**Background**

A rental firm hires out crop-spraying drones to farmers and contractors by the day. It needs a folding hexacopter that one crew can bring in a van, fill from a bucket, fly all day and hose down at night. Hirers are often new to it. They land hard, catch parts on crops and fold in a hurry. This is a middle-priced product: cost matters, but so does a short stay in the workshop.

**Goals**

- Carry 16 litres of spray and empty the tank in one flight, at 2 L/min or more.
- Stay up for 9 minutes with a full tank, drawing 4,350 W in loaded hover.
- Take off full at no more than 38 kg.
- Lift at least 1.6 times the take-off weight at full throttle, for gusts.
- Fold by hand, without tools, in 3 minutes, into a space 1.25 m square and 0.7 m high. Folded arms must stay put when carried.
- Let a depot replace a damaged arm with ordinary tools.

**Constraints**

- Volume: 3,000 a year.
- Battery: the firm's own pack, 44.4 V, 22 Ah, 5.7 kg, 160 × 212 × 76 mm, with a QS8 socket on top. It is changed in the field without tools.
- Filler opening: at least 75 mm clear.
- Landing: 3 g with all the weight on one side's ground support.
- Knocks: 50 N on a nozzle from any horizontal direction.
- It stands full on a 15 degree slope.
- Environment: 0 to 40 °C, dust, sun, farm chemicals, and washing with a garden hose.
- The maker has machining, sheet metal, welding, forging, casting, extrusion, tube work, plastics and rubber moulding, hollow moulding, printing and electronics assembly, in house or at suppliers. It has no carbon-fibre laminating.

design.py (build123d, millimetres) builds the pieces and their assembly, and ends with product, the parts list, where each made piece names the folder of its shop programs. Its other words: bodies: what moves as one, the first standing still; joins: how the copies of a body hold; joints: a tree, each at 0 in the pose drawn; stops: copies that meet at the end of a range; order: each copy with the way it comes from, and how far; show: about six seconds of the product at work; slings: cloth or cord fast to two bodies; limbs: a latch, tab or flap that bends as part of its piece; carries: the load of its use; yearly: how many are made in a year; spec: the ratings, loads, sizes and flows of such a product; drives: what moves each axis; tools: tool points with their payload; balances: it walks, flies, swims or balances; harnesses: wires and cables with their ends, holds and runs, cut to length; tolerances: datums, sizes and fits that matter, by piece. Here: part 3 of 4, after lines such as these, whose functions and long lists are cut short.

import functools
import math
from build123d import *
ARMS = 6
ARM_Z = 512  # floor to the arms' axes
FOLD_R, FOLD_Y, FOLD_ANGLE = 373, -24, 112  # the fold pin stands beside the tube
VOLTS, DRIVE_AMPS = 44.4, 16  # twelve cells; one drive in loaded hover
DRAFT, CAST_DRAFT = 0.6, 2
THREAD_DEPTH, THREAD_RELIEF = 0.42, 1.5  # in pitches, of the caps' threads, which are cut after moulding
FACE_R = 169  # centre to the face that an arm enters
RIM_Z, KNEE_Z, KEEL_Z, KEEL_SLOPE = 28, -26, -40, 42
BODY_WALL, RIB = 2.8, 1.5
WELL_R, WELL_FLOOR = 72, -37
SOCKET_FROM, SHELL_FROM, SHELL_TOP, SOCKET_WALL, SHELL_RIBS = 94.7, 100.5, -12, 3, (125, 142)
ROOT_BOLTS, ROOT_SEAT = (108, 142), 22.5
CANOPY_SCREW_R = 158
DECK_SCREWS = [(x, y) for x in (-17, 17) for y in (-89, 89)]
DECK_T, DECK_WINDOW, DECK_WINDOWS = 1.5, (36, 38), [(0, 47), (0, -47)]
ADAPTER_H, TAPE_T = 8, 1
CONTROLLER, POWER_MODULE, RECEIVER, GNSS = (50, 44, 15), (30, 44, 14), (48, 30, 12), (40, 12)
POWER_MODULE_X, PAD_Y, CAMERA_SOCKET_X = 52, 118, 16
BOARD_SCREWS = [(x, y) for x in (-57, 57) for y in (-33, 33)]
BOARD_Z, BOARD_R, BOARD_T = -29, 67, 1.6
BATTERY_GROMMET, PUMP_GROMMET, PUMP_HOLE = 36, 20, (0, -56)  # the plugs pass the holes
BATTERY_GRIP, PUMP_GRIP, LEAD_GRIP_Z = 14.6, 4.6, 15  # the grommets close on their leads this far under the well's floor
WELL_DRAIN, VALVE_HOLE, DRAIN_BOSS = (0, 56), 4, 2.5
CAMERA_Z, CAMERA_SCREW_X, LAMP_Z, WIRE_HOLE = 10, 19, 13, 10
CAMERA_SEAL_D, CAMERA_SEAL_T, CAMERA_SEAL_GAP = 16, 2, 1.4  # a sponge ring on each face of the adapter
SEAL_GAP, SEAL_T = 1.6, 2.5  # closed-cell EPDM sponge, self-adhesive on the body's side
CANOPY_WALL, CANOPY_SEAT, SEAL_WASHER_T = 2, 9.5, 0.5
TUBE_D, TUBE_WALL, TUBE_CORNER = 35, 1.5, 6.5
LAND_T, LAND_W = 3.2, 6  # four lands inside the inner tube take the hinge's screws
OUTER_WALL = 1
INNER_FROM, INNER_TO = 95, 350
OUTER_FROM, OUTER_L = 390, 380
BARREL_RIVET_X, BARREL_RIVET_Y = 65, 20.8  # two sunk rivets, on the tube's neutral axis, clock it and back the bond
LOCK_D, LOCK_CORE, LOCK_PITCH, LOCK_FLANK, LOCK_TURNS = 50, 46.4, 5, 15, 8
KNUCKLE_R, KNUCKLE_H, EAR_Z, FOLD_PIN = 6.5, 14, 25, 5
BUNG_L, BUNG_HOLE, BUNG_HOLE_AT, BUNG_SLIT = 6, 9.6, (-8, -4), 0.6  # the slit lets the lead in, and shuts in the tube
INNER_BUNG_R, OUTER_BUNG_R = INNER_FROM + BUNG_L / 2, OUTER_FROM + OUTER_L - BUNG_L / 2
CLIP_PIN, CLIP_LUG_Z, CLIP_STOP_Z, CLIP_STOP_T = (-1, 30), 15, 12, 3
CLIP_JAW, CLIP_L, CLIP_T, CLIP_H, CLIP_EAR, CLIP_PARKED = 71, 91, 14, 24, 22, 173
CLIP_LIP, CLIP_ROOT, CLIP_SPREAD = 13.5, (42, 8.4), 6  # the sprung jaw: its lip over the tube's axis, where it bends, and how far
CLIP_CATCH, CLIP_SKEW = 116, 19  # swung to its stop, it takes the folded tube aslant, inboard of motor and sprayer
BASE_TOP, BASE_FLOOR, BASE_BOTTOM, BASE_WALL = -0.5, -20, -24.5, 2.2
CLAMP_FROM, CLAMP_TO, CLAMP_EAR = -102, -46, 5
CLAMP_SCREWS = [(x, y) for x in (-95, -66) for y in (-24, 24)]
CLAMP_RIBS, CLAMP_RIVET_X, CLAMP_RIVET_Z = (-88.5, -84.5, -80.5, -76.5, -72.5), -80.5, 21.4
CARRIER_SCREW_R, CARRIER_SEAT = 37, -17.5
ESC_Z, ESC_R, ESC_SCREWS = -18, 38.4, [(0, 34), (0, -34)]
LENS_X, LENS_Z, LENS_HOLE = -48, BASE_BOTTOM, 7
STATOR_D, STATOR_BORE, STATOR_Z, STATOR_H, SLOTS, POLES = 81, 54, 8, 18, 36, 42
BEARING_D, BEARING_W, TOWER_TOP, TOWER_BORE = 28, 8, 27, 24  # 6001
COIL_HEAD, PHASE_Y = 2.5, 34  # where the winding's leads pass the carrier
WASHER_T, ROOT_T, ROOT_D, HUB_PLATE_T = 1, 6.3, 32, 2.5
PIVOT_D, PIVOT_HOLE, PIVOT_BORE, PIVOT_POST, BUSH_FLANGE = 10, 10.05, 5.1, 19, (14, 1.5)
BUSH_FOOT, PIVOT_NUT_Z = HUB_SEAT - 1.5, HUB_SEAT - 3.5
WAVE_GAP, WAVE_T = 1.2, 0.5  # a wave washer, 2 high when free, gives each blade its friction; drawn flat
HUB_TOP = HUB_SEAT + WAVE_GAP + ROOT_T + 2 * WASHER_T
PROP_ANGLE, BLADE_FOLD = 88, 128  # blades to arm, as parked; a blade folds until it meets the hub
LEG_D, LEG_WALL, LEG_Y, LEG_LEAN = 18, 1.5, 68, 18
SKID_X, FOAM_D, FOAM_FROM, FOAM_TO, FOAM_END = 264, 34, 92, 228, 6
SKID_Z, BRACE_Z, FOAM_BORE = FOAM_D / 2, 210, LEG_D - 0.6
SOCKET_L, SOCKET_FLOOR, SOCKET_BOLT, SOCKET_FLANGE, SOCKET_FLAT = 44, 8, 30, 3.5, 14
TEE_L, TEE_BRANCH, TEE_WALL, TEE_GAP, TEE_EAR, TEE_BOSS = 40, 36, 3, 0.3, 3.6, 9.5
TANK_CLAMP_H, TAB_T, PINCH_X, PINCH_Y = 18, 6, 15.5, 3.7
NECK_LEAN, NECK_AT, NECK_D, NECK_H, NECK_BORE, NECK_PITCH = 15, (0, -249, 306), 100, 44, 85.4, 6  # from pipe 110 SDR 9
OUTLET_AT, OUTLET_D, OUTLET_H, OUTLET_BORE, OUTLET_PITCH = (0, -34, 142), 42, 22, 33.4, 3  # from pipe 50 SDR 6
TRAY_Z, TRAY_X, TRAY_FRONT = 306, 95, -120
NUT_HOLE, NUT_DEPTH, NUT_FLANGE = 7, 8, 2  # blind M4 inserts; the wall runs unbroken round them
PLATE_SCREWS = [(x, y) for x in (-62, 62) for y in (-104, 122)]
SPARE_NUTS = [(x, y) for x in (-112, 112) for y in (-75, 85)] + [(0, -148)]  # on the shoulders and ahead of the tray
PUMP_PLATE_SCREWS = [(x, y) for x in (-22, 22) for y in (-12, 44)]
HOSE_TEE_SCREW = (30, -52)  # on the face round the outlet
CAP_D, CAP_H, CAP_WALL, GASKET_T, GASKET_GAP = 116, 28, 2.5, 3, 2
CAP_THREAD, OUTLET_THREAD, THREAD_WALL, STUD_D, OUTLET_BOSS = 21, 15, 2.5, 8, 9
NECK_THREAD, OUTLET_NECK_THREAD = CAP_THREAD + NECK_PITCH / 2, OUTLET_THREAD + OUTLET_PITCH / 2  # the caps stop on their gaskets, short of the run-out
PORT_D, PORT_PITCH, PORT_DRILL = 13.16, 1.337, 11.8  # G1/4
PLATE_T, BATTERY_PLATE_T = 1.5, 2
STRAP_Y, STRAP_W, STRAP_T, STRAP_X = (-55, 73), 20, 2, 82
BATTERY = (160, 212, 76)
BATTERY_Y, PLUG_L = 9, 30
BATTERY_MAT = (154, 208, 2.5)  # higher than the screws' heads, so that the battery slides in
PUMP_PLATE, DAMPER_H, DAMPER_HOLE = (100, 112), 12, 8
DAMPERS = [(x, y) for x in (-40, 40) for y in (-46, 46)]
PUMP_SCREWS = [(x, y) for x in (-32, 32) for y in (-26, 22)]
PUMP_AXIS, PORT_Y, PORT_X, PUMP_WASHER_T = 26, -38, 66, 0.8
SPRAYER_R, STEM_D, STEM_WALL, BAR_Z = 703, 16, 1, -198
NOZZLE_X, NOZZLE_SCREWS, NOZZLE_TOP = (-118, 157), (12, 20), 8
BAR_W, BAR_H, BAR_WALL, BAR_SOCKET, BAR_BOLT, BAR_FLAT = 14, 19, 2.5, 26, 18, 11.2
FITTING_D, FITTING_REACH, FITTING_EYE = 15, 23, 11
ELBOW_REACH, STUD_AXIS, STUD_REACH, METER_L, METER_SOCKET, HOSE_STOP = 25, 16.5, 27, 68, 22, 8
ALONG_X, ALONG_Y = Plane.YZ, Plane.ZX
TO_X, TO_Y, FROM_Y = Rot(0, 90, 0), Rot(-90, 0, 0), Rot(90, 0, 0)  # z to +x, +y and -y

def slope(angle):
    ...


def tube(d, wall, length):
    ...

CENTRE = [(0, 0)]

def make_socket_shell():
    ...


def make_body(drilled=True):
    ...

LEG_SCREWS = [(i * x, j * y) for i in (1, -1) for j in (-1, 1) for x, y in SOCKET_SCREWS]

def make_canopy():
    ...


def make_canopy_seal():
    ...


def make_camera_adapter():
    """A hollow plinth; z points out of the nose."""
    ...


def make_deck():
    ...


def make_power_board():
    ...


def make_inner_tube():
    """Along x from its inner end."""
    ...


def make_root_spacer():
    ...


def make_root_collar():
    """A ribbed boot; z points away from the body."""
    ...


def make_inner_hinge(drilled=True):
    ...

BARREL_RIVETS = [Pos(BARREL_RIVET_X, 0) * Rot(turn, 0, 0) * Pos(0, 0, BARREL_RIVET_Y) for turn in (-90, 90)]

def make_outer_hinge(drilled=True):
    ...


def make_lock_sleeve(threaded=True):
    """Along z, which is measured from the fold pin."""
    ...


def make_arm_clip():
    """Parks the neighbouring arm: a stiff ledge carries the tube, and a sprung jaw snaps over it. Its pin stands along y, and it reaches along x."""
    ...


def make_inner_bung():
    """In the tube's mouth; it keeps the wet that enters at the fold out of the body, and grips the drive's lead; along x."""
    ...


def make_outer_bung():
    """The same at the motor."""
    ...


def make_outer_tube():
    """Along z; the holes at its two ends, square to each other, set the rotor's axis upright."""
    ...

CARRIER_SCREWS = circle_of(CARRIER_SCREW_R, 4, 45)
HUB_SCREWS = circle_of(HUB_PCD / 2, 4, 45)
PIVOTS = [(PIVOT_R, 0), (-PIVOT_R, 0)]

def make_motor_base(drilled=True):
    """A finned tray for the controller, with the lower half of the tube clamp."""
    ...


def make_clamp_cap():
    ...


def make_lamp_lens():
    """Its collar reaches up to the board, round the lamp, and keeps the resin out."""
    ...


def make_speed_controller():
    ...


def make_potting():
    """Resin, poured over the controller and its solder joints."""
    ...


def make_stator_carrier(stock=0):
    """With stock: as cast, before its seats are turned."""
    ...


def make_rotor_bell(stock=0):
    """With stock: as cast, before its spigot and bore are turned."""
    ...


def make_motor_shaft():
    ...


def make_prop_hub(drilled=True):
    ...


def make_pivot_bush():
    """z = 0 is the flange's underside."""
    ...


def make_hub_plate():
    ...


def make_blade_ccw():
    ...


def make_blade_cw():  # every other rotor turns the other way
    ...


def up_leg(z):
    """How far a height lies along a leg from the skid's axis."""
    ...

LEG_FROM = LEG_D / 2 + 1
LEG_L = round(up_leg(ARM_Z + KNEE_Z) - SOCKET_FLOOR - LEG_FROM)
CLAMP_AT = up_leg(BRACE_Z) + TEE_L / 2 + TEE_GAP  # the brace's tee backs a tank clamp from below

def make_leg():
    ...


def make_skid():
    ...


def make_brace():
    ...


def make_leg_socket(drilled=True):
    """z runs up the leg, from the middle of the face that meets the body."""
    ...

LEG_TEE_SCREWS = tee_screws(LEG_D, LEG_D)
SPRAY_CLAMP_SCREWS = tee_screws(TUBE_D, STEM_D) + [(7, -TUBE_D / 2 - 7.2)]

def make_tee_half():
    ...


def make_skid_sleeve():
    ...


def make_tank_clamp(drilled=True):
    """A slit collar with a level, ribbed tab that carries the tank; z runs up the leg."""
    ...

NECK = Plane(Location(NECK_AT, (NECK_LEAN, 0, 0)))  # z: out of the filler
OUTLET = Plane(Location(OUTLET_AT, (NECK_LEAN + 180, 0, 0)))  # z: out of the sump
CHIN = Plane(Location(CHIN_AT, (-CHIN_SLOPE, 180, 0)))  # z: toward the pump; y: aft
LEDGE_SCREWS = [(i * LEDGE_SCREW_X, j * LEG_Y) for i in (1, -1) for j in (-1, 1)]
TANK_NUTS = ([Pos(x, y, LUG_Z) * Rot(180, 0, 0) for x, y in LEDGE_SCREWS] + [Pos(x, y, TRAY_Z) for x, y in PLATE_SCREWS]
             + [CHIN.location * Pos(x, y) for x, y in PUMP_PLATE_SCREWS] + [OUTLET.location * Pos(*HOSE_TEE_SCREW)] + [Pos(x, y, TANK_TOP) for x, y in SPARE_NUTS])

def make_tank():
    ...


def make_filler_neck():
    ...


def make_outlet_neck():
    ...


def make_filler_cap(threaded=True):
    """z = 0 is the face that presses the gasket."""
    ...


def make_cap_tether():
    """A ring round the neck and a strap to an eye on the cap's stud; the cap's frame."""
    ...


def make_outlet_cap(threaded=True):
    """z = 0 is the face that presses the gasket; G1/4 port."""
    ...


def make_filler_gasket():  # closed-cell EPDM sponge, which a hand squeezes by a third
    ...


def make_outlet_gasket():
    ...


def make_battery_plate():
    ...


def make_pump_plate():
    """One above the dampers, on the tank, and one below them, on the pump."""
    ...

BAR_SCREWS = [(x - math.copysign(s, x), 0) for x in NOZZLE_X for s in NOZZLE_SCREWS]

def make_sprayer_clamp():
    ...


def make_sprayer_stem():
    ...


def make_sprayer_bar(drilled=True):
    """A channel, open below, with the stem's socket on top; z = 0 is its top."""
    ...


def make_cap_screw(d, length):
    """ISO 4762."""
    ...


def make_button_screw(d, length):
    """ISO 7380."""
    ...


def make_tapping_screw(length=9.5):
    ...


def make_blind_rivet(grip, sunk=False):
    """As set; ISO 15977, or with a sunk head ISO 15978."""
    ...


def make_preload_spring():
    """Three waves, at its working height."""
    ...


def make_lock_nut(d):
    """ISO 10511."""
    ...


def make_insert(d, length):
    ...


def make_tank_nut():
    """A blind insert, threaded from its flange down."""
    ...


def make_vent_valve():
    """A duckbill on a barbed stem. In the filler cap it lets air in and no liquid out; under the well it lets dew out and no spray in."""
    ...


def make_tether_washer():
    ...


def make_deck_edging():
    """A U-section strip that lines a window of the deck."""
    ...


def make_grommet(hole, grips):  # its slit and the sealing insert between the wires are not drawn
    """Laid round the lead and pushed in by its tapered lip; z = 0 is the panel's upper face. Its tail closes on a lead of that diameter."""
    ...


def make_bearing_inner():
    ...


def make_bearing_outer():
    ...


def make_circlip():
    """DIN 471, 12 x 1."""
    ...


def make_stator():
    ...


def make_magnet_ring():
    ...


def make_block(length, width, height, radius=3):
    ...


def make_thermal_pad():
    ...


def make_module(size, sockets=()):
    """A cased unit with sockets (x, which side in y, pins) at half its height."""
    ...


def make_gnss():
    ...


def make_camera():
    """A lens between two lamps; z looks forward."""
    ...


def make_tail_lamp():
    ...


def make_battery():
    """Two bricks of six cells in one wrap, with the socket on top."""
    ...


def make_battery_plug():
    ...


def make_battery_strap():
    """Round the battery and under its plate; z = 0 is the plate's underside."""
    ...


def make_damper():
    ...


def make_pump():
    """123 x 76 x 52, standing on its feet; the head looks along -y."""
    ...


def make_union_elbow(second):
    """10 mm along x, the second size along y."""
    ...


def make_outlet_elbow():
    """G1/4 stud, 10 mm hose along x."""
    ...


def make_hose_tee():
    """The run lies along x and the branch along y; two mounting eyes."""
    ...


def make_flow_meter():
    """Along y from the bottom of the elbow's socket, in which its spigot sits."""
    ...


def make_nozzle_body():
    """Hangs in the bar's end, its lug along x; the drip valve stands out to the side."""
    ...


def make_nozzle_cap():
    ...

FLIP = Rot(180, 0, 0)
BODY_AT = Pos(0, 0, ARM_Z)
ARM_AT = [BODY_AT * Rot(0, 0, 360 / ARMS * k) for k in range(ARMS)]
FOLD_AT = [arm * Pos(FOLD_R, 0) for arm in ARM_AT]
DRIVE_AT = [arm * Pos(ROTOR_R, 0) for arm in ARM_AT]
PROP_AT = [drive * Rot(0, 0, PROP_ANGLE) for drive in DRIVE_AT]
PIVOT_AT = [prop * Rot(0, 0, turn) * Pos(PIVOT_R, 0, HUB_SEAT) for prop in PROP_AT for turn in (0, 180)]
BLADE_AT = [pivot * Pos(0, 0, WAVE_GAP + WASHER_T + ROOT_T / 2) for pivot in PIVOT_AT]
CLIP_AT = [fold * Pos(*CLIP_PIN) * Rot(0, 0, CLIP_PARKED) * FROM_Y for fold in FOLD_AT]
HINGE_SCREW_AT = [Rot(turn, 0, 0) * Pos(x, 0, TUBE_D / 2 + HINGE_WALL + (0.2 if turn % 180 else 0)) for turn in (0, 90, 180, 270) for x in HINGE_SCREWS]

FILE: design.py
NOSE_AT = BODY_AT * Pos(0, CAMERA_Z * slope(DRAFT) - FACE_R, CAMERA_Z) * Rot(90 - DRAFT, 0, 0)
TAIL_AT = BODY_AT * Rot(0, 0, 180) * Pos(0, LAMP_Z * slope(DRAFT) - FACE_R, LAMP_Z) * Rot(90 - DRAFT, 0, 0)
NOSE_WALL = BODY_WALL + (RIM_Z - 2 * CAMERA_Z + 6) * slope(DRAFT)
TAPE_AT = [BODY_AT * Pos(x, y, RIM_Z + z) for x, y, z in ((0, 0, DECK_T), (POWER_MODULE_X, 0, DECK_T), (0, -PAD_Y, 0), (0, PAD_Y, 0))]
CONTROLLER_AT, POWER_MODULE_AT, RECEIVER_AT, GNSS_AT = (tape * Pos(0, 0, TAPE_T) for tape in TAPE_AT)
CONTROLLER_SOCKETS = {"drives": (0, 1, 10), "gnss": (16, 1, 4), "lamp": (-16, 1, 3), "radio": (-16, -1, 5), "power": (16, -1, 6)}

SIDE_AT = [Rot(0, 0, turn) * Pos(SKID_X, 0, SKID_Z) * Rot(0, -LEG_LEAN, 0) for turn in (0, 180)]  # z up the legs, y along the skid
LEG_AT = [side * Pos(0, way * LEG_Y) for side in SIDE_AT for way in (-1, 1)]
SOCKET_AT = [leg * Pos(0, 0, up_leg(ARM_Z + KNEE_Z)) for leg in LEG_AT]
TANK_CLAMP_AT = [leg * Pos(0, 0, CLAMP_AT) for leg in LEG_AT]
TEE_AT = ([leg * ALONG_X.location for leg in LEG_AT]
          + [leg * Pos(0, 0, up_leg(BRACE_Z)) * ALONG_X.location * Rot(0, 0, 90 if k % 2 else -90) for k, leg in enumerate(LEG_AT)])

CAP_AT = NECK.location * Pos(0, 0, NECK_H + GASKET_GAP)
OUTLET_CAP_AT = OUTLET.location * Pos(0, 0, OUTLET_H + GASKET_GAP)
OUTLET_ELBOW_AT = OUTLET_CAP_AT * Pos(0, 0, OUTLET_BOSS) * Rot(0, 0, 180)
PLATE_Z = TRAY_Z + NUT_FLANGE
BATTERY_AT = Pos(0, BATTERY_Y, PLATE_Z + BATTERY_PLATE_T + BATTERY_MAT[2])
PLUG_AT = BATTERY_AT * Pos(0, BATTERY[1] / 2 - 24, BATTERY[2] + 11) * FROM_Y * Rot(0, 0, 90)
PUMP_PLATE_AT = [CHIN.location * Pos(0, 0, NUT_FLANGE + z) for z in (0, PLATE_T + DAMPER_H)]
PUMP_AT = PUMP_PLATE_AT[1] * Pos(0, 0, PLATE_T)
INLET_ELBOW_AT = PUMP_AT * Pos(PORT_X, PORT_Y, PUMP_AXIS) * Rot(0, 180, 0)
PRESSURE_ELBOW_AT = PUMP_AT * Pos(-PORT_X, PORT_Y, PUMP_AXIS)
METER_AT = PUMP_AT * Pos(PORT_X, PORT_Y + HOSE_STOP, PUMP_AXIS)

SPRAYER_ARMS = (0, 3)
SPRAYER_AT = [BODY_AT * Pos(way * SPRAYER_R, 0) for way in (1, -1)]
SPRAY_CLAMP_AT = [sprayer * TO_Y for sprayer in SPRAYER_AT]
BAR_AT = [sprayer * Pos(0, 0, BAR_Z) for sprayer in SPRAYER_AT]
NOZZLE_AT = [bar * Pos(x, 0) * Rot(0, 0, 180 if x > 0 else 0) for bar in BAR_AT for x in NOZZLE_X]
HOSE_TEE_AT = ([bar * Pos(FITTING_EYE, BAR_FLAT + FITTING_D / 2, BAR_BOLT - FITTING_EYE) * FROM_Y for bar in BAR_AT]
               + [OUTLET.location * Pos(HOSE_TEE_SCREW[0] + FITTING_EYE, HOSE_TEE_SCREW[1] - FITTING_EYE, NUT_FLANGE + FITTING_D / 2)])


def halves(tees):
    return [tee * Rot(0, turn, 0) for tee in tees for turn in (0, 180)]


def copies(piece, frames, spots=CENTRE, z=0, turn=Rot(0, 0, 0)):
    """A copy at each spot (x, y), at height z, in each frame."""
    return [frame * Pos(x, y, z) * turn * piece for frame in frames for x, y in spots]


if __name__ == "__main__":
    m3_nut, m4_nut = make_lock_nut(3), make_lock_nut(4)
    root_bolts, camera_bolts = [(x, 0) for x in ROOT_BOLTS], [(-CAMERA_SCREW_X, 0), (CAMERA_SCREW_X, 0)]
    tube_bore, hub_face = TUBE_D / 2 - OUTER_WALL, HUB_TOP + HUB_PLATE_T
    races = [drive * Pos(0, 0, z) for drive in DRIVE_AT for z in (BASE_TOP, TOWER_TOP - BEARING_W)]
    assembly = Compound(children=[
        BODY_AT * make_body(),  # Body-1
        *copies(make_socket_shell(), ARM_AT),  # Socket shell
        BODY_AT * Pos(0, 0, RIM_Z + SEAL_GAP) * make_canopy(),  # Canopy-1
        BODY_AT * Pos(0, 0, RIM_Z) * make_canopy_seal(),  # Canopy seal-1
        *copies(make_insert(3, 6), ARM_AT, [(CANOPY_SCREW_R, 0)], RIM_Z),  # Canopy insert
        *copies(tube(5.8, 1.4, SEAL_WASHER_T), ARM_AT, [(CANOPY_SCREW_R, 0)], RIM_Z + SEAL_GAP + CANOPY_SEAT),  # Sealing washer
        *copies(make_button_screw(3, 16), ARM_AT, [(CANOPY_SCREW_R, 0)], RIM_Z + SEAL_GAP + CANOPY_SEAT + SEAL_WASHER_T),  # Canopy screw
        NOSE_AT * make_camera_adapter(),  # Camera adapter-1
        *copies(tube(CAMERA_SEAL_D, 3, CAMERA_SEAL_T), [NOSE_AT * Pos(0, 0, z) for z in (0, ADAPTER_H - CAMERA_SEAL_GAP)]),  # Camera seal
        NOSE_AT * Pos(0, 0, ADAPTER_H) * make_camera(),  # Camera-1
        *copies(make_cap_screw(3, 20), [NOSE_AT], camera_bolts, ADAPTER_H + 4),  # Camera bolt
        *copies(m3_nut, [NOSE_AT], camera_bolts, -NOSE_WALL, FLIP),  # Camera nut
        TAIL_AT * make_tail_lamp(),  # Tail lamp-1
        BODY_AT * Pos(0, 0, WELL_FLOOR) * make_grommet(BATTERY_GROMMET, BATTERY_GRIP),  # Battery grommet-1
        BODY_AT * Pos(*PUMP_HOLE, WELL_FLOOR) * make_grommet(PUMP_GROMMET, PUMP_GRIP),  # Pump grommet-1
        BODY_AT * Pos(0, 0, BOARD_Z) * make_power_board(),  # Power board-1
        *copies(make_tapping_screw(), [BODY_AT], BOARD_SCREWS, BOARD_Z + BOARD_T),  # Board screw
        BODY_AT * Pos(0, 0, RIM_Z) * make_deck(),  # Deck-1
        *copies(make_deck_edging(), [BODY_AT], DECK_WINDOWS, RIM_Z),  # Deck edging
        *copies(make_tapping_screw(), [BODY_AT], DECK_SCREWS, RIM_Z + DECK_T),  # Deck screw
        *copies(make_block(26, 26, TAPE_T), TAPE_AT),  # Foam tape
        CONTROLLER_AT * make_module(CONTROLLER, CONTROLLER_SOCKETS.values()),  # Flight controller-1
        POWER_MODULE_AT * make_module(POWER_MODULE),  # Power module-1
        RECEIVER_AT * make_module(RECEIVER, [(CAMERA_SOCKET_X, -1, 4)]),  # Radio receiver-1
        GNSS_AT * make_gnss(),  # Satellite receiver-1

        *copies(make_inner_tube(), ARM_AT, [(INNER_FROM, 0)]),  # Inner tube
        *copies(make_root_spacer(), ARM_AT, root_bolts, LAND_T - TUBE_D / 2),  # Root spacer
        *copies(make_cap_screw(4, 50), ARM_AT, root_bolts, ROOT_SEAT),  # Root bolt
        *copies(m4_nut, ARM_AT, root_bolts, -TUBE_D / 2 - SOCKET_WALL, FLIP),  # Root nut
        *copies(make_root_collar(), ARM_AT, [(FACE_R, 0)], 0, TO_X),  # Root collar
        *copies(make_inner_hinge(), FOLD_AT),  # Inner hinge
        *copies(make_button_screw(3, 8), [fold * screw for fold in FOLD_AT for screw in HINGE_SCREW_AT]),  # Hinge screw
        *copies(make_outer_hinge(), FOLD_AT),  # Outer hinge
        *copies(make_cap_screw(FOLD_PIN, 55), FOLD_AT, [(0, FOLD_Y)], EAR_Z - 3),  # Fold bolt
        *copies(make_lock_nut(FOLD_PIN), FOLD_AT, [(0, FOLD_Y)], -EAR_Z, FLIP),  # Fold nut
        *copies(make_lock_sleeve(), FOLD_AT, turn=TO_X),  # Lock sleeve
        *copies(make_arm_clip(), CLIP_AT),  # Arm clip
        *copies(make_cap_screw(3, 50), FOLD_AT, [CLIP_PIN], CLIP_EAR),  # Clip bolt
        *copies(m3_nut, FOLD_AT, [CLIP_PIN], -CLIP_EAR, FLIP),  # Clip nut
        *copies(make_outer_tube(), ARM_AT, [(OUTER_FROM, 0)], 0, TO_X),  # Outer tube
        *copies(make_blind_rivet(BARREL_RIVET_Y - tube_bore, sunk=True), [fold * rivet for fold in FOLD_AT for rivet in BARREL_RIVETS]),  # Barrel rivet
        *copies(make_inner_bung(), ARM_AT, [(INNER_BUNG_R, 0)]),  # Inner bung
        *copies(make_outer_bung(), ARM_AT, [(OUTER_BUNG_R, 0)]),  # Outer bung

        *copies(make_motor_base(), DRIVE_AT),  # Motor base
        *copies(make_clamp_cap(), DRIVE_AT),  # Clamp cap
        *copies(make_cap_screw(3, 12), DRIVE_AT, CLAMP_SCREWS, CLAMP_EAR),  # Clamp screw
        *copies(make_blind_rivet(CLAMP_RIVET_Z - tube_bore), DRIVE_AT, [(CLAMP_RIVET_X, 0)], CLAMP_RIVET_Z),  # Clamp rivet
        *copies(make_lamp_lens(), DRIVE_AT, [(LENS_X, 0)], LENS_Z),  # Lamp lens
        *copies(make_thermal_pad(), DRIVE_AT, z=BASE_FLOOR),  # Thermal pad
        *copies(make_speed_controller(), DRIVE_AT, z=ESC_Z),  # Speed controller
        *copies(make_button_screw(3, 8), DRIVE_AT, ESC_SCREWS, ESC_Z + BOARD_T),  # Controller screw
        *copies(make_potting(), DRIVE_AT),  # Potting
        *copies(make_stator_carrier(), DRIVE_AT),  # Stator carrier
        *copies(make_cap_screw(3, 20), DRIVE_AT, CARRIER_SCREWS, CARRIER_SEAT, FLIP),  # Carrier screw
        *copies(make_bearing_outer(), races),  # Bearing outer ring
        *copies(make_bearing_inner(), races),  # Bearing inner ring
        *copies(make_stator(), DRIVE_AT),  # Stator
        *copies(make_magnet_ring(), PROP_AT),  # Magnet ring
        *copies(make_preload_spring(), PROP_AT, z=TOWER_TOP),  # Preload spring
        *copies(make_rotor_bell(), PROP_AT),  # Rotor bell
        *copies(make_motor_shaft(), PROP_AT),  # Motor shaft
        *copies(make_circlip(), PROP_AT, z=BASE_TOP - 1),  # Circlip
        *copies(make_prop_hub(), PROP_AT),  # Prop hub
        *copies(make_hub_plate(), PROP_AT, z=HUB_TOP),  # Hub plate
        *copies(make_cap_screw(3, 30), PROP_AT, HUB_SCREWS, hub_face),  # Hub screw
        *copies(make_pivot_bush(), PROP_AT, PIVOTS, hub_face),  # Pivot bush
        *copies(make_button_screw(5, 25), PROP_AT, PIVOTS, hub_face + BUSH_FLANGE[1]),  # Pivot screw
        *copies(make_lock_nut(5), PROP_AT, PIVOTS, PIVOT_NUT_Z, FLIP),  # Pivot nut
        *copies(tube(20, 4.8, WASHER_T), [pivot * Pos(0, 0, z) for pivot in PIVOT_AT for z in (WAVE_GAP, WAVE_GAP + WASHER_T + ROOT_T)]),  # Blade washer
        *copies(tube(20, 4.75, WAVE_T), PIVOT_AT),  # Wave washer
        *copies(make_blade_ccw(), [at for k, at in enumerate(BLADE_AT) if k // 2 % 2]),  # Blade CCW
        *copies(make_blade_cw(), [at for k, at in enumerate(BLADE_AT) if not k // 2 % 2]),  # Blade CW

        *copies(make_insert(4, 8), [BODY_AT], LEG_SCREWS, KNEE_Z, FLIP),  # Leg insert
        *copies(make_leg_socket(), SOCKET_AT),  # Leg socket
        *copies(make_cap_screw(4, 12), [BODY_AT], LEG_SCREWS, KNEE_Z - SOCKET_FLANGE, FLIP),  # Socket screw
        *copies(make_leg(), SOCKET_AT, z=-SOCKET_FLOOR - LEG_L),  # Leg
        *copies(make_cap_screw(4, 35), SOCKET_AT, [(0, SOCKET_FLAT)], -SOCKET_BOLT, TO_Y),  # Leg bolt
        *copies(m4_nut, SOCKET_AT, [(0, -SOCKET_FLAT)], -SOCKET_BOLT, FROM_Y),  # Leg nut
        *copies(make_skid(), SIDE_AT, [(0, FOAM_END - FOAM_TO)], 0, TO_Y),  # Skid
        *copies(make_brace(), SIDE_AT, [(0, LEG_FROM - LEG_Y)], up_leg(BRACE_Z), TO_Y),  # Brace
        *copies(make_skid_sleeve(), [side * turn for side in SIDE_AT for turn in (TO_Y, FROM_Y)], z=FOAM_FROM),  # Skid sleeve
        *copies(make_tee_half(), halves(TEE_AT)),  # Tee half
        *copies(make_tapping_screw(13), halves(TEE_AT), LEG_TEE_SCREWS, TEE_EAR),  # Tee screw
        *copies(make_tank_clamp(), TANK_CLAMP_AT),  # Tank clamp
        *copies(make_cap_screw(3, 12), TANK_CLAMP_AT, [(PINCH_X, PINCH_Y - 0.06)], TANK_CLAMP_H / 2, TO_Y),  # Pinch bolt
        *copies(m3_nut, TANK_CLAMP_AT, [(PINCH_X, 0.06 - PINCH_Y)], TANK_CLAMP_H / 2, FROM_Y),  # Pinch nut

        Pos(0, 0, 0) * make_tank(),  # Tank-1
        NECK.location * make_filler_neck(),  # Filler neck-1
        OUTLET.location * make_outlet_neck(),  # Outlet neck-1

        *copies(make_tank_nut(), TANK_NUTS),  # Tank nut
        *copies(make_cap_screw(4, 12), TANK_NUTS[:len(LEDGE_SCREWS)], z=NUT_FLANGE + TAB_T),  # Tank screw
        CAP_AT * make_filler_cap(),  # Filler cap-1
        CAP_AT * Pos(0, 0, -GASKET_T) * make_filler_gasket(),  # Filler gasket-1
        CAP_AT * make_cap_tether(),  # Cap tether-1
        CAP_AT * Pos(0, 0, CAP_WALL + 3.5) * make_tether_washer(),  # Tether washer-1
        *copies(make_vent_valve(), [CAP_AT, BODY_AT * Pos(*WELL_DRAIN, KEEL_Z - DRAIN_BOSS)]),  # Vent valve
        OUTLET_CAP_AT * make_outlet_cap(),  # Outlet cap-1
        OUTLET_CAP_AT * Pos(0, 0, -GASKET_T) * make_outlet_gasket(),  # Outlet gasket-1
        OUTLET_ELBOW_AT * make_outlet_elbow(),  # Outlet elbow-1
        Pos(0, 0, PLATE_Z) * make_battery_plate(),  # Battery plate-1
        *copies(make_button_screw(4, 8), [Pos(0, 0, PLATE_Z)], PLATE_SCREWS, BATTERY_PLATE_T),  # Plate screw
        Pos(0, BATTERY_Y, PLATE_Z + BATTERY_PLATE_T) * make_block(*BATTERY_MAT),  # Battery mat-1
        BATTERY_AT * make_battery(),  # Battery-1
        *copies(make_battery_strap(), [Pos(0, y, PLATE_Z) for y in STRAP_Y]),  # Battery strap
        PLUG_AT * make_battery_plug(),  # Battery plug-1

        *copies(make_pump_plate(), PUMP_PLATE_AT),  # Pump plate
        *copies(make_button_screw(4, 8), PUMP_PLATE_AT[:1], PUMP_PLATE_SCREWS, PLATE_T),  # Mount screw
        *copies(make_damper(), PUMP_PLATE_AT[:1], DAMPERS, PLATE_T),  # Damper
        PUMP_AT * make_pump(),  # Pump-1
        *copies(tube(9, 2.35, PUMP_WASHER_T), PUMP_PLATE_AT[1:], PUMP_SCREWS, 0, FLIP),  # Pump washer
        *copies(make_button_screw(4, 8), PUMP_PLATE_AT[1:], PUMP_SCREWS, -PUMP_WASHER_T, FLIP),  # Pump screw
        INLET_ELBOW_AT * make_union_elbow(10),  # Inlet elbow-1
        PRESSURE_ELBOW_AT * make_union_elbow(8),  # Pressure elbow-1
        METER_AT * make_flow_meter(),  # Flow meter-1
        *copies(make_hose_tee(), HOSE_TEE_AT),  # Hose tee
        OUTLET.location * Pos(*HOSE_TEE_SCREW, NUT_FLANGE + FITTING_D) * make_cap_screw(4, 20),  # Hose tee screw-1
        *copies(make_sprayer_clamp(), halves(SPRAY_CLAMP_AT)),  # Sprayer clamp
        *copies(make_tapping_screw(13), halves(SPRAY_CLAMP_AT), SPRAY_CLAMP_SCREWS, TEE_EAR),  # Sprayer screw
        *copies(make_sprayer_stem(), BAR_AT),  # Sprayer stem
        *copies(make_sprayer_bar(), BAR_AT),  # Sprayer bar
        *copies(make_cap_screw(4, 45), BAR_AT, [(0, -BAR_FLAT)], BAR_BOLT, FROM_Y),  # Bar bolt
        *copies(m4_nut, BAR_AT, [(0, BAR_FLAT + FITTING_D)], BAR_BOLT, TO_Y),  # Bar nut
        *copies(make_nozzle_body(), NOZZLE_AT),  # Nozzle body
        *copies(make_nozzle_cap(), NOZZLE_AT),  # Nozzle cap
        *copies(make_button_screw(3, 12), BAR_AT, BAR_SCREWS),  # Nozzle screw
    ])


# ---------------------------------------------------------------- pieces, joints and order
def point(frame, x=0, y=0, z=0):
    return [round(v, 3) for v in (frame * Pos(x, y, z)).position]


def way(frame, x=0, y=0, z=0):
    return [round(v, 6) for v in (frame * Pos(x, y, z)).position - frame.position]


def one(piece, k=0):
    return f"{piece}-{k + 1}"


def lot(piece, count, k=0):
    """The k-th lot of so many copies."""
    return [one(piece, k * count + i) for i in range(count)]


def female(d, pitch, spots, top, bottom):
    return [{"male": False, "d": d, "pitch": pitch, "from": [x, y, top], "to": [x, y, bottom]} for x, y in spots]


def male(d, pitch, start, end):
    return [{"male": True, "d": d, "pitch": pitch, "from": start, "to": end}]


def unit(name, material, finish, grams, **more):
    return {"bought": name, "material": material, "finish": finish, "grams": grams, **more}


BLACK, ANODISED, PAINTED = "#1d1d1f plastic", "#19191b anodised", "#222224 paint"
MADE = {
    ("PA6-GF30", BLACK): ["Body", "Socket shell", "Camera adapter", "Inner hinge", "Outer hinge", "Lock sleeve", "Leg socket", "Tee half", "Tank clamp", "Sprayer clamp", "Sprayer bar",
                          "Blade CCW", "Blade CW"],
    ("acetal (POM)", BLACK): ["Arm clip"],
    ("ASA", "#1c46f0 plastic"): ["Canopy"],
    ("rubber EPDM", "black rubber"): ["Root collar", "Inner bung", "Outer bung"],
    ("TPE", "black rubber"): ["Cap tether"],
    ("foam", "black rubber"): ["Skid sleeve", "Canopy seal", "Filler gasket", "Outlet gasket"],
    ("HDPE", "#e4e7e6 plastic"): ["Tank", "Filler neck", "Outlet neck"],
    ("PP", BLACK): ["Filler cap"],
    ("PP", "white plastic"): ["Outlet cap"],
    ("PC", "clear"): ["Lamp lens"],
    ("aluminium 6061-T6", ANODISED): ["Inner tube", "Outer tube", "Skid", "Brace", "Sprayer stem", "Battery plate", "Pump plate", "Deck", "Hub plate"],
    ("aluminium 7075-T6", ANODISED): ["Leg"],
    ("aluminium A380", PAINTED): ["Motor base", "Clamp cap", "Stator carrier", "Rotor bell", "Prop hub"],
    ("stainless steel 304", "steel"): ["Root spacer"],
    ("stainless steel 303", "steel"): ["Pivot bush"],
    ("stainless steel 420", "steel"): ["Motor shaft"],
    ("FR4", BLACK): ["Power board", "Speed controller"],
}
THREADS = {
    "Filler neck": male(NECK_D, NECK_PITCH, [0, 0, NECK_H], [0, 0, NECK_H - NECK_THREAD]),
    "Outlet neck": male(OUTLET_D, OUTLET_PITCH, [0, 0, OUTLET_H], [0, 0, OUTLET_H - OUTLET_NECK_THREAD]),
    "Filler cap": female(NECK_D, NECK_PITCH, CENTRE, -THREAD_RELIEF * NECK_PITCH, -CAP_THREAD),
    "Outlet cap": female(OUTLET_D, OUTLET_PITCH, CENTRE, -THREAD_RELIEF * OUTLET_PITCH, -OUTLET_THREAD) + female(PORT_D, PORT_PITCH, CENTRE, OUTLET_BOSS, 0),
}
LOCKED = " A2 with locking patch"  # every screw that goes into a tapped hole and has no lock nut
STANDARD = {
    "INSERT M3x6": ["Canopy insert"], "INSERT M4x8": ["Leg insert"], "TAPPING 2.9x9.5": ["Board screw", "Deck screw"], "TAPPING 2.9x13 A2": ["Tee screw", "Sprayer screw"],
    "ISO7380 M3x8" + LOCKED: ["Hinge screw", "Controller screw"], "ISO7380 M3x12" + LOCKED: ["Nozzle screw"], "ISO7380 M3x16" + LOCKED: ["Canopy screw"],
    "ISO7380 M4x8" + LOCKED: ["Plate screw", "Mount screw", "Pump screw"], "ISO7380 M5x25 A2": ["Pivot screw"],
    "ISO4762 M3x12" + LOCKED: ["Clamp screw"], "ISO4762 M3x20" + LOCKED: ["Carrier screw"], "ISO4762 M3x30" + LOCKED: ["Hub screw"],
    "ISO4762 M4x12" + LOCKED: ["Socket screw", "Tank screw"], "ISO4762 M4x20" + LOCKED: ["Hose tee screw"],
    "ISO4762 M3x12 A2": ["Pinch bolt"], "ISO4762 M3x20 A2": ["Camera bolt"], "ISO4762 M3x50 A2": ["Clip bolt"],
    "ISO4762 M4x35 A2": ["Leg bolt"], "ISO4762 M4x45 A2": ["Bar bolt"], "ISO4762 M4x50 A2": ["Root bolt"], "ISO4762 M5x55 A2": ["Fold bolt"],
    "ISO10511 M3 stainless": ["Camera nut", "Clip nut", "Pinch nut"], "ISO10511 M4 stainless": ["Root nut", "Leg nut", "Bar nut"], "ISO7040 M5 stainless": ["Fold nut", "Pivot nut"],
    "ISO7089 M4 A2": ["Pump washer"], "DIN137 M10": ["Wave washer"],
    "BEARING 6001": ["Bearing outer ring", "Bearing inner ring"],  # with two rubber seals
}
MOTOR = "frameless brushless outrunner motor 8118, 100 KV, 44 V, 2.5 N m, 5.5 N m peak"
NOZZLE = "flat-fan spray nozzle 110-015 with drip valve, strainer, bayonet cap and 8 mm push-in inlet"
PIECES = {
    **{name: {"folder": name.lower().replace(" ", "_"), "material": material, "finish": finish, **({"threads": THREADS[name]} if name in THREADS else {})}
       for (material, finish), names in MADE.items() for name in names},
    **{name: {"bought": size} for size, names in STANDARD.items() for name in names},
    "Stator": unit(MOTOR, "laminated silicon steel, copper", "copper", 430),
    "Magnet ring": unit(MOTOR, "steel ring with neodymium magnets", PAINTED, 130),
    "Circlip": unit("shaft circlip DIN 471 12 x 1, groove 11.5 x 1.1", "spring steel", "blackened steel", 0.6, flexible=True),
    "Preload spring": unit("wave spring washer 15.6 x 12.8 x 0.2, 20 N", "spring steel", "bright steel", 0.1, flexible=True),
    "Barrel rivet": unit("countersunk blind rivet ISO 15978 4 x 8", "aluminium", "aluminium", 0.7, set=True),
    "Clamp rivet": unit("dome-head blind rivet ISO 15977 4 x 8", "aluminium", "aluminium", 0.8, set=True),
    "Potting": unit("two-part silicone potting compound, heat-conducting, poured", "silicone", "black rubber", 45),
    "Deck edging": unit("rubber grommet strip, U-section, for 1.5 mm sheet", "rubber", "black rubber", 0.8),
    "Tether washer": unit("nylon retaining washer, pushed on an 8 mm stud", "PA6", BLACK, 0.1),
    "Vent valve": unit("push-in duckbill vent valve for a 4 mm hole, silicone", "silicone", "white rubber", 0.3),
    "Sealing washer": unit("nylon sealing washer, 3 bore, 5.8 across, 0.5 thick", "PA6", BLACK, 0.01),
    "Camera seal": unit("closed-cell EPDM sponge ring, 16 across, 10 bore, 2 thick", "foam", "black rubber", 0.05),
    "Battery mat": unit("self-adhesive non-slip foam rubber mat 154 x 208 x 2.5", "foam", "black rubber", 16),
    "Blade washer": unit("nylon thrust washer 10.4 x 20 x 1", "PA6", BLACK, 0.3),
    "Thermal pad": unit("self-adhesive thermal pad 40 x 40 x 2", "rubber", "grey rubber", 8),
    "Foam tape": unit("double-sided foam tape 26 x 26 x 1", "foam", "grey rubber", 0.3),
    "Battery grommet": unit("split rubber sealing grommet for two 7.6 mm wires, for a 36 mm hole in a 3 mm panel", "rubber", "black rubber", 8),
    "Pump grommet": unit("split rubber sealing grommet for a 5 mm lead, for a 20 mm hole in a 3 mm panel", "rubber", "black rubber", 3),
    "Flight controller": unit("agricultural flight controller with IMU and barometer, 5 V 3 W", "aluminium", ANODISED, 60),
    "Power module": unit("power module, 60 V in, 5 V 3 A out, fused, with voltage sense", "aluminium", ANODISED, 40),
    "Radio receiver": unit("radio receiver with video link, 2.4 GHz, 5 V 3 W", "ABS", "dark grey plastic", 25),
    "Satellite receiver": unit("GNSS receiver with compass, CAN, 5 V", "ABS", "white plastic", 25),
    "Camera": unit("FPV camera with two LED lamps, 5 V 3 W", "ABS", "#3a3a3c plastic", 55),
    "Tail lamp": unit("RGB LED status lamp, 5 V 0.5 W", "PC", "clear", 6),
    "Battery": unit("lithium polymer battery pack 12S 44.4 V 22 Ah with protection board, fuse, thermistor and QS8 socket", "lithium polymer cells", "#18181a plastic", 5700),
    "Battery plug": unit("QS8 anti-spark plug, two poles, 110 A", "PA6", BLACK, 30),
    "Battery strap": unit("hook-and-loop strap 20 x 600", "fabric", "black fabric", 12),
    "Tank nut": unit("blind knurled insert M4 for polyethylene, 7 x 8, flange 14 x 2", "brass", "brass", 4, threads=female(4, 0.7, CENTRE, NUT_FLANGE, 1 - NUT_DEPTH)),
    "Damper": unit("rubber damping ball for 8 mm holes, 12 high", "silicone", "black rubber", 2),
    "Pump": unit("brushless diaphragm pump with controller, 44 to 60 V 60 W, 5 L/min, 3.5 bar, IP67", "PA6-GF30", BLACK, 338, threads=female(4, 0.7, PUMP_SCREWS, 0, 6)),
    "Flow meter": unit("turbine flow meter with Hall sensor, 0.3 to 6 L/min, 5 V, 10 mm", "acetal (POM)", "white plastic", 30),
    "Outlet elbow": unit("push-in elbow G1/4, 10 mm tube, 10 bar", "PBT", BLACK, 24, threads=male(PORT_D, PORT_PITCH, [0, 0, 0], [0, 0, -7])),
    "Inlet elbow": unit("push-in union elbow 10-10, 10 bar", "PBT", BLACK, 14),
    "Pressure elbow": unit("push-in reducing elbow 10-8, 10 bar", "PBT", BLACK, 13),
    "Hose tee": unit("push-in union tee 8-8-8, 10 bar", "PBT", BLACK, 14),
    "Nozzle body": unit(NOZZLE, "acetal (POM)", BLACK, 32, threads=female(3, 0.5, [(x, 0) for x in NOZZLE_SCREWS], -BAR_WALL, -11)),
    "Nozzle cap": unit(NOZZLE, "acetal (POM)", "#1f8a5c plastic", 8),
}

BODIES, JOINS, JOINTS, STOPS, DRIVES, LIMBS = {"frame": ["Body-1"]}, [], [], [], [], []
Z = [0, 0, 1]
UNLOCKED = 360 * LOCK_TURNS


def blade_name(k, side):
    return one("Blade CCW" if k % 2 else "Blade CW", k // 2 * 2 + side)


for k in range(ARMS):
    n, neighbour = k + 1, (k - 1) % ARMS + 1
    arm, rotor = f"outer arm {n}", f"rotor {n}"
    BODIES[arm] = ([one(p, k) for p in ("Outer hinge", "Outer tube", "Outer bung", "Motor base", "Clamp cap", "Lamp lens", "Thermal pad", "Speed controller", "Potting", "Stator carrier", "Stator")]
                   + lot("Clamp screw", 4, k) + lot("Controller screw", 2, k) + lot("Carrier screw", 4, k) + lot("Bearing outer ring", 2, k) + lot("Barrel rivet", 2, k) + [one("Clamp rivet", k)])
    BODIES[rotor] = ([one(p, k) for p in ("Magnet ring", "Rotor bell", "Motor shaft", "Preload spring", "Circlip", "Prop hub", "Hub plate")] + lot("Pivot bush", 2, k) + lot("Pivot nut", 2, k)
                     + lot("Bearing inner ring", 2, k) + lot("Hub screw", 4, k) + lot("Pivot screw", 2, k) + lot("Blade washer", 4, k) + lot("Wave washer", 2, k))
    BODIES[f"sleeve {n}"], BODIES[f"clip {n}"] = [one("Lock sleeve", k)], [one("Arm clip", k)]
    JOINS += [[one(a, k), one(b, k), how] for a, b, how in (
        ("Root collar", "Inner tube", "press"), ("Inner bung", "Inner tube", "press"), ("Outer bung", "Outer tube", "press"),
        ("Outer tube", "Outer hinge", "glue"), ("Motor base", "Outer tube", "clamp"), ("Clamp cap", "Outer tube", "clamp"),
        ("Lamp lens", "Motor base", "glue"), ("Thermal pad", "Motor base", "glue"), ("Potting", "Motor base", "glue"),
        ("Stator", "Stator carrier", "glue"), ("Magnet ring", "Rotor bell", "glue"), ("Motor shaft", "Rotor bell", "press"))]
    JOINS += [[ring, one("Stator carrier", k), "press"] for ring in lot("Bearing outer ring", 2, k)]
    JOINS += [[ring, one("Motor shaft", k), "glue"] for ring in lot("Bearing inner ring", 2, k)]  # retaining compound, which cures under the spring's preload
    JOINS += [[rivet, one("Outer tube", k), "stake"] for rivet in lot("Barrel rivet", 2, k) + [one("Clamp rivet", k)]]
    JOINS += [[spacer, one("Inner tube", k), "glue"] for spacer in lot("Root spacer", 2, k)] + [[one("Socket shell", k), "Body-1", "weld"]]
    JOINTS += [
        # the arms fold together: each motor comes to lie where its neighbour's arm stood
        {"name": f"fold {n}", "type": "hinge", "on": "frame", "moves": arm, "at": point(FOLD_AT[k], y=FOLD_Y), "axis": [0, 0, -1], "range": [0, FOLD_ANGLE],
         "after": {f"lock {n}": UNLOCKED, f"lock {neighbour}": UNLOCKED, f"fold {neighbour}": 90}},
        {"name": f"lock {n}", "type": "screw", "on": arm, "moves": f"sleeve {n}", "at": point(FOLD_AT[k]), "axis": way(FOLD_AT[k], x=1), "pitch": LOCK_PITCH, "range": [0, UNLOCKED], "comes_out": True},
        {"name": f"clip {n}", "type": "hinge", "on": "frame", "moves": f"clip {n}", "at": point(FOLD_AT[k], *CLIP_PIN), "axis": [0, 0, -1], "range": [0, CLIP_CATCH],
         "holds_by": [one("Arm clip", k), one("Inner hinge", k)]},  # its lock nut sets the friction
        {"name": rotor, "type": "hinge", "on": arm, "moves": rotor, "at": point(DRIVE_AT[k]), "axis": Z}]
    for side in (0, 1):
        name = f"blade {n}{'ab'[side]}"
        BODIES[name] = [blade_name(k, side)]
        JOINTS.append({"name": name, "type": "hinge", "on": rotor, "moves": name, "at": point(BLADE_AT[2 * k + side]), "axis": Z, "range": [-BLADE_FOLD, BLADE_FOLD],
                       "holds_by": [one("Blade washer", 4 * k + 2 * side), blade_name(k, side)]})
    LIMBS.append({"name": f"jaw {n}", "of": one("Arm clip", k), "box": [[*CLIP_ROOT, -CLIP_T], [CLIP_L + 1, CLIP_H, CLIP_T]],
                  "at": point(CLIP_AT[k], CLIP_ROOT[0], CLIP_ROOT[1] + 4), "axis": way(CLIP_AT[k], z=1), "range": [0, CLIP_SPREAD]})
    STOPS.append({"joint": f"fold {n}", "at": 0, "between": [one("Outer hinge", k), one("Inner hinge", k)]})
    STOPS.append({"joint": f"clip {n}", "at": CLIP_CATCH, "between": [one("Arm clip", k), one("Inner hinge", k)]})
    DRIVES.append({"joint": rotor, "by": [one("Stator", k), one("Magnet ring", k)], "rated": 2.5, "peak": 5.5, "speed": 4200 * 360 / 60})

for s, k in enumerate(SPRAYER_ARMS):
    BODIES[f"outer arm {k + 1}"] += [copy for piece, count in (("Sprayer clamp", 2), ("Sprayer screw", 4), ("Sprayer stem", 1), ("Sprayer bar", 1), ("Bar bolt", 1),
                                                              ("Bar nut", 1), ("Hose tee", 1), ("Nozzle body", 2), ("Nozzle cap", 2), ("Nozzle screw", 4)) for copy in lot(piece, count, s)]
    JOINS += [[half, held, "clamp"] for half in lot("Sprayer clamp", 2, s) for held in (one("Outer tube", k), one("Sprayer stem", s))]
for k in range(4):
    JOINS += [[half, held, "clamp"] for half in lot("Tee half", 2, k) for held in (one("Leg", k), one("Skid", k // 2))]
    JOINS += [[half, held, "clamp"] for half in lot("Tee half", 2, k + 4) for held in (one("Leg", k), one("Brace", k // 2))]
    JOINS += [[one("Tank clamp", k), one("Leg", k), "clamp"], [one("Skid sleeve", k), one("Skid", k // 2), "press"]]
    JOINS += [[one("Damper", k), plate, "snap"] for plate in lot("Pump plate", 2)]
MODULES = ["Flight controller-1", "Power module-1", "Radio receiver-1", "Satellite receiver-1"]
JOINS += [[tape, other, "glue"] for tape, *others in zip(lot("Foam tape", 4), MODULES, ("Deck-1", "Deck-1", "Body-1", "Body-1")) for other in others]
JOINS += [[insert, "Body-1", "press"] for insert in lot("Canopy insert", ARMS) + lot("Leg insert", len(LEG_SCREWS))]  # knurled, and set hot
JOINS += [[nut, "Tank-1", "press"] for nut in lot("Tank nut", len(TANK_NUTS))]
JOINS += [["Filler neck-1", "Tank-1", "weld"], ["Outlet neck-1", "Tank-1", "weld"], ["Tail lamp-1", "Body-1", "glue"], ["Canopy seal-1", "Body-1", "glue"]]
# each push-in fitting holds by its collet and seals by its O-ring
JOINS += [["Inlet elbow-1", "Pump-1", "press"], ["Pressure elbow-1", "Pump-1", "press"], ["Flow meter-1", "Inlet elbow-1", "press"]]
JOINS += [["Battery plug-1", "Battery-1", "press"]]  # its sprung contacts hold it, and a hand pulls it out
JOINS += [["Battery mat-1", "Battery plate-1", "glue"], ["Battery-1", "Battery mat-1", "rests"]]
JOINS += [[strap, "Battery-1", "tie"] for strap in lot("Battery strap", 2)]  # drawn tight and shut by hook and loop
BODIES["filler cap"] = ["Filler cap-1", "Filler gasket-1", "Tether washer-1", "Vent valve-1"]
JOINS += [["Tether washer-1", "Filler cap-1", "press"], ["Vent valve-1", "Filler cap-1", "press"], ["Vent valve-2", "Body-1", "press"], ["Cap tether-1", "Filler neck-1", "press"]]
JOINTS.append({"name": "filler", "type": "screw", "on": "frame", "moves": "filler cap", "at": point(CAP_AT), "axis": way(CAP_AT, z=1), "pitch": NECK_PITCH, "range": [0, 360 * CAP_THREAD / NECK_PITCH], "comes_out": True})


def put(names, direction=None, travel=40, **more):
    return {"put": [names] if isinstance(names, str) else names, **({"from": direction, "travel": travel} if direction else {}), **more}


def bolted(bolts, nuts, direction, travel=60):
    return [put(bolts, direction, travel), put(nuts, [-v for v in direction], 15)]


BELOW = [0, 0, -1]


def drive_steps(k):
    """The drive, potted on its lead and ready to test, and the propeller, each built on the bench."""
    rings = list(zip(lot("Bearing outer ring", 2, k), lot("Bearing inner ring", 2, k)))
    washers = lot("Blade washer", 4, k)
    return [
        {"group": f"bell {k + 1}", "steps": [put(one("Rotor bell", k)), put(one("Motor shaft", k), Z, 60)]},
        {"group": f"motor {k + 1}", "steps": [
            put(one("Stator carrier", k)), put(list(rings[0]), BELOW), put(list(rings[1]), Z), put([one("Stator", k), one("Magnet ring", k)], Z),
            put(one("Preload spring", k), Z), put(f"@bell {k + 1}", Z, 60), put(one("Circlip", k), BELOW, 10)]},
        {"group": f"drive {k + 1}", "steps": [
            put(one("Motor base", k)), put(one("Lamp lens", k), BELOW), put(one("Thermal pad", k), Z), put(one("Speed controller", k), Z), put(lot("Controller screw", 2, k), Z),
            put(one("Potting", k), in_place="poured"), put(f"@motor {k + 1}", Z), put(lot("Carrier screw", 4, k), BELOW)]},
        {"group": f"propeller {k + 1}", "steps": [
            put(one("Prop hub", k)), put(lot("Wave washer", 2, k), Z), put(washers[::2], Z), put([blade_name(k, 0), blade_name(k, 1)], Z),
            put(washers[1::2], Z), put(one("Hub plate", k), Z), put(lot("Pivot bush", 2, k), Z), put(lot("Pivot nut", 2, k), BELOW), put(lot("Pivot screw", 2, k), Z)]}]


def arm_steps(k):
    """The whole arm is built on the bench, and the drive's lead drawn through it with its plugs on; two bolts then hold it in the body."""
    frame = FOLD_AT[k]
    out = way(frame, x=1)
    return [
        {"group": f"arm {k + 1}", "steps": [
            put(one("Inner tube", k)), put(lot("Root spacer", 2, k), Z), put(one("Root collar", k), way(frame, x=-1), 100), put(one("Inner hinge", k), out, 80),
            *[put(lot("Hinge screw", 2, 4 * k + side), way(frame * HINGE_SCREW_AT[2 * side], z=1), 15) for side in range(4)],
            put(one("Arm clip", k), way(frame, y=1)), *bolted(one("Clip bolt", k), one("Clip nut", k), Z),
            put(one("Outer hinge", k), way(frame, y=-1), 60), *bolted(one("Fold bolt", k), one("Fold nut", k), Z), put(one("Outer tube", k), out, 80),
            *[put(rivet, way(frame * at, z=1)) for rivet, at in zip(lot("Barrel rivet", 2, k), BARREL_RIVETS)],
            put(one("Lock sleeve", k), path=[way(frame, x=LOCK_TURNS * LOCK_PITCH), way(frame, x=OUTER_L)], lead=LOCK_PITCH, at=point(frame)),
            put(one("Outer bung", k), out), put(f"@drive {k + 1}", BELOW, 80), put(one("Clamp cap", k), Z), put(lot("Clamp screw", 4, k), Z), put(one("Clamp rivet", k), Z),
            put(one("Inner bung", k), way(frame, x=-1))]},
        put(f"@arm {k + 1}", out, 90), *bolted(lot("Root bolt", 2, k), lot("Root nut", 2, k), Z)]


def split_tee_steps(frame, half, screw, count, k):
    sides = [(2 * k, way(frame, z=1)), (2 * k + 1, way(frame, z=-1))]
    return [put(one(half, i), side) for i, side in sides] + [put(lot(screw, count, i), side, 20) for i, side in sides]


def leg_steps(k):
    return [put(one("Leg", k), way(LEG_AT[k], z=-1), 60), *bolted(one("Leg bolt", k), one("Leg nut", k), way(LEG_AT[k], y=1), 40)]


def tank_clamp_steps(k):
    return [put(one("Tank clamp", k), way(LEG_AT[k], z=-1), 280), *bolted(one("Pinch bolt", k), one("Pinch nut", k), way(LEG_AT[k], y=1), 20)]


def side_steps(s):
    """The brace is slid up the legs in its loose tees, and the screws on their outer sides close them."""
    out, inward, tees = way(SIDE_AT[s], x=1), way(SIDE_AT[s], x=-1), (2 * s + 4, 2 * s + 5)
    outer, inner = ({piece: [one(piece, 2 * t + i) for t in tees] for piece in ("Tee half", "Tee screw")} for i in (0, 1))
    steps = [{"group": f"brace {s + 1}", "steps": [put(one("Brace", s)), put(outer["Tee half"], out), put(inner["Tee half"], inward), put(inner["Tee screw"], inward, 20)]},
             put(f"@brace {s + 1}", way(SIDE_AT[s], z=-1), 240), put(outer["Tee screw"], out, 20), put(one("Skid", s), out)]
    for t in (2 * s, 2 * s + 1):
        steps += split_tee_steps(TEE_AT[t], "Tee half", "Tee screw", 1, t)
    return steps + [put(sleeve, way(SIDE_AT[s], y=y), 150) for sleeve, y in zip(lot("Skid sleeve", 2, s), (1, -1))]


def sprayer_steps(s):
    return [{"group": f"sprayer {s + 1}", "steps": [
        put(one("Sprayer bar", s)), *[put([one("Nozzle body", i), one("Nozzle cap", i)], BELOW) for i in (2 * s, 2 * s + 1)], put(lot("Nozzle screw", 4, s), Z),
        put(one("Sprayer stem", s), Z), put(one("Bar bolt", s), [0, -1, 0], 60), put(one("Hose tee", s), [0, 1, 0]), put(one("Bar nut", s), [0, 1, 0])]},
        put(f"@sprayer {s + 1}", BELOW), *split_tee_steps(SPRAY_CLAMP_AT[s], "Sprayer clamp", "Sprayer screw", 2, s)]


FILLER_WAY, SUMP_WAY, PUMP_WAY = way(CAP_AT, z=1), way(OUTLET_CAP_AT, z=1), way(PUMP_AT, z=1)
ORDER = [
    put("Body-1"), put(lot("Socket shell", ARMS), BELOW), put(lot("Canopy insert", ARMS), Z), put(lot("Leg insert", len(LEG_SCREWS)), BELOW), put("Vent valve-2", BELOW),
    {"group": "board with lead", "steps": [put("Power board-1")]}, put("@board with lead", Z, 80), put(lot("Board screw", 4), Z, 80), put("Battery grommet-1", BELOW),
    put(lot("Leg socket", 4), BELOW), put(lot("Socket screw", len(LEG_SCREWS)), BELOW, 20), *[step for k in range(4) for step in leg_steps(k)],
    *[step for k in range(ARMS) for step in drive_steps(k) + arm_steps(k)],
    {"group": "pump", "steps": [
        put("Pump-1"), *[put(copy, way(PUMP_AT, z=-1)) for copy in ("Pump plate-2", lot("Pump washer", 4), lot("Pump screw", 4))], put("Inlet elbow-1", way(PUMP_AT, x=1)),
        put("Pressure elbow-1", way(PUMP_AT, x=-1)), put("Flow meter-1", way(PUMP_AT, y=1))]},
    {"group": "battery tray", "steps": [put("Battery plate-1"), put(lot("Battery strap", 2), in_place="threaded")]},
    {"group": "tank", "steps": [
        put("Tank-1"), put("Filler neck-1", FILLER_WAY), put("Outlet neck-1", SUMP_WAY), put(lot("Tank nut", 4), BELOW, 60), put(lot("Tank nut", 4, 1) + lot("Tank nut", len(TANK_NUTS))[-len(SPARE_NUTS):], Z),
        put(lot("Tank nut", 4, 2), PUMP_WAY), put("Tank nut-13", SUMP_WAY),
        put("Outlet gasket-1", SUMP_WAY), put("Outlet cap-1", SUMP_WAY), put("Outlet elbow-1", SUMP_WAY), put("Hose tee-3", SUMP_WAY), put("Hose tee screw-1", SUMP_WAY),
        put("Pump plate-1", PUMP_WAY), put(lot("Mount screw", 4), PUMP_WAY), put(lot("Damper", 4), PUMP_WAY), put("@pump", PUMP_WAY),
        put("@battery tray", Z), put(lot("Plate screw", 4), Z), put("Battery mat-1", path=[[0, 0, 10], [0, 260, 0]])]},
    put("@tank", BELOW, 420),
    *[step for k in range(4) for step in tank_clamp_steps(k)], put(lot("Tank screw", 4), BELOW, 60), *side_steps(0), *side_steps(1), put("Pump grommet-1", BELOW),
    {"group": "cap", "steps": [put("Filler cap-1"), put(["Vent valve-1", "Filler gasket-1"], way(CAP_AT, z=-1))]},
    put("@cap", FILLER_WAY), put("Cap tether-1", in_place="threaded"), put("Tether washer-1", FILLER_WAY),
    *sprayer_steps(0), *sprayer_steps(1),
    *[put(copy, way(NOSE_AT, z=1)) for copy in ("Camera seal-1", "Camera adapter-1", "Camera seal-2", "Camera-1")],
    *bolted(lot("Camera bolt", 2), lot("Camera nut", 2), way(NOSE_AT, z=1)), put("Tail lamp-1", way(TAIL_AT, z=1)),
    {"group": "deck", "steps": [put("Deck-1"), put(lot("Deck edging", 2), Z, 10)]}, put("@deck", Z), put(lot("Deck screw", 4), Z), put(lot("Foam tape", 4), Z), put(MODULES, Z), put("Canopy seal-1", Z), put("Canopy-1", Z, 60),
    put(lot("Sealing washer", ARMS), Z), put(lot("Canopy screw", ARMS), Z),
    *[put(f"@propeller {k + 1}", Z) for k in range(ARMS)], put(lot("Hub screw", 4 * ARMS), Z),
    put("Battery-1", [0, 1, 0], 320), put("Battery plug-1", [0, -1, 0], 20)]


# ---------------------------------------------------------------- wiring and hoses
# 44.4 V, 98 A in loaded hover: battery, plug (the isolator), 16 mm2 lead, power board.
#   Each drive, 16 A (58 A for seconds): XT60, AWG12 through the arm, speed controller, three AWG14 phases. No brake or encoder.
#   Pump, 1.4 A: fuse F1, lead down the front leg. Power module, 0.4 A: fuse F2, XT30.
# 5 V, 2 A: power module, flight controller; from there radio receiver and camera, satellite receiver, tail lamp and flow meter.
# Pulse widths for drives and pump, and the meter's pulses, cross the power board. Disarming by radio, or a lost pulse, stops the drives.
def wire_end(copy, by, frame, at, out, row=(1, 0, 0), **more):
    return {"on": copy, "by": by, "at": point(frame, *at), "out": way(frame, *out), "row": way(frame, *row), **more}


def board_end(ref, board="Power board-1", **more):
    return {"board": board, "ref": ref, **more}


def controller_end(socket, **more):
    x, side, pins = CONTROLLER_SOCKETS[socket]
    return wire_end("Flight controller-1", f"JST GH {pins}", CONTROLLER_AT, (x, side * CONTROLLER[1] / 2, CONTROLLER[2] / 2), (0, side, 0), **more)


def hold(frame, at, along=(1, 0, 0), **how):
    return {"at": point(frame, *at), "along": way(frame, *along), **how}


def led(frame, *points):
    return [point(frame, *p) for p in points]


def lead(name, a, b, length, points, cores, after, size="AWG26 silicone", cover="sleeve"):
    """One run from a to b, pin to pin; cores: (net, colour, amps)."""
    return {"name": name, "after": after, "ends": {"a": a, "b": b}, "runs": [{"via": ["a", length, *points, "b"], **({"cover": cover} if cover else {})}],
            "wires": [[net, f"a.{pin}", f"b.{pin}", f"{size} {colour}", amps] for pin, (net, colour, amps) in enumerate(cores, 1)]}


def hose(name, a, b, via, after, d=8, holds=None):
    return {"name": name, "after": after, "ends": {"a": a, "b": b}, "holds": holds or {}, "runs": [["a", *via, "b"]],
            "cables": [{"kind": f"white PU hose {d}x{d - 3}", "d": d, "from": "a", "to": "b"}]}


def tee_mouth(k, x, y):
    return wire_end(one("Hose tee", k), "fitting", HOSE_TEE_AT[k], (x * FITTING_REACH, y * FITTING_REACH, 0), (x, y, 0), Z)


SLACK = [(FOLD_R, -8, 0)]  # past the fold pin; the slack for the fold lies in the outer tube
HARNESSES = []
for k in range(ARMS):
    n, arm, drive, controller = k + 1, ARM_AT[k], DRIVE_AT[k], one("Speed controller", k)
    HARNESSES.append({
        "name": f"Arm {n}", "after": one("Controller screw", 2 * k),
        "ends": {"power": board_end(f"J1{n}", after=f"@arm {n}"), "signal": board_end(f"J2{n}", after=f"@arm {n}"),
                 "supply": board_end("J1", controller, out=way(drive, -1, 0, 0.3)), "throttle": board_end("J2", controller, out=way(drive, -1, 0.3, 0.6))},
        "holds": {"root": hold(arm, (INNER_BUNG_R, BUNG_HOLE_AT[0], 0), by=one("Inner bung", k), after=one("Inner bung", k)),
                  "tip": hold(arm, (OUTER_BUNG_R, 0, BUNG_HOLE_AT[1]), by=one("Outer bung", k), after=one("Outer bung", k))},
        "runs": [["power", 77, "root"], ["signal", 58, "root"], ["tip", 37, "supply"], ["tip", 29, "throttle"],
                 {"via": ["root", 700, *led(arm, *SLACK), "tip"], "cover": "sleeve"}],
        "wires": [["VBAT", "power.2", "supply.1", "AWG12 silicone red", DRIVE_AMPS], ["GND", "power.1", "supply.2", "AWG12 silicone black", DRIVE_AMPS],
                  [f"PWM{n}>PWM", "signal.1", "throttle.1", "AWG26 silicone white", 0.01], ["GND", "signal.2", "throttle.2", "AWG26 silicone black", 0.01]]})
    HARNESSES.append(lead(f"Phases {n}", board_end("J3", controller, out=way(drive, 1, 0, 0.4)),
                          wire_end(one("Stator", k), "lead", drive, (0, PHASE_Y, STATOR_Z - COIL_HEAD), BELOW, (-1, 0, 0), pitch=4.2), 76, led(drive, (18, 8, -8), (10, 21, -8)),
                          [("U", "red", 22), ("V", "yellow", 22), ("W", "black", 22)], one("Controller screw", 2 * k), "AWG14 silicone", None))

FIVE_VOLTS = lambda amps: [("+5V", "red", amps), ("GND", "black", amps)]
FRONT_LEG, BESIDE_LEG, HOSE_OFF = 3, LEG_D / 2 + 2.6, 4.2
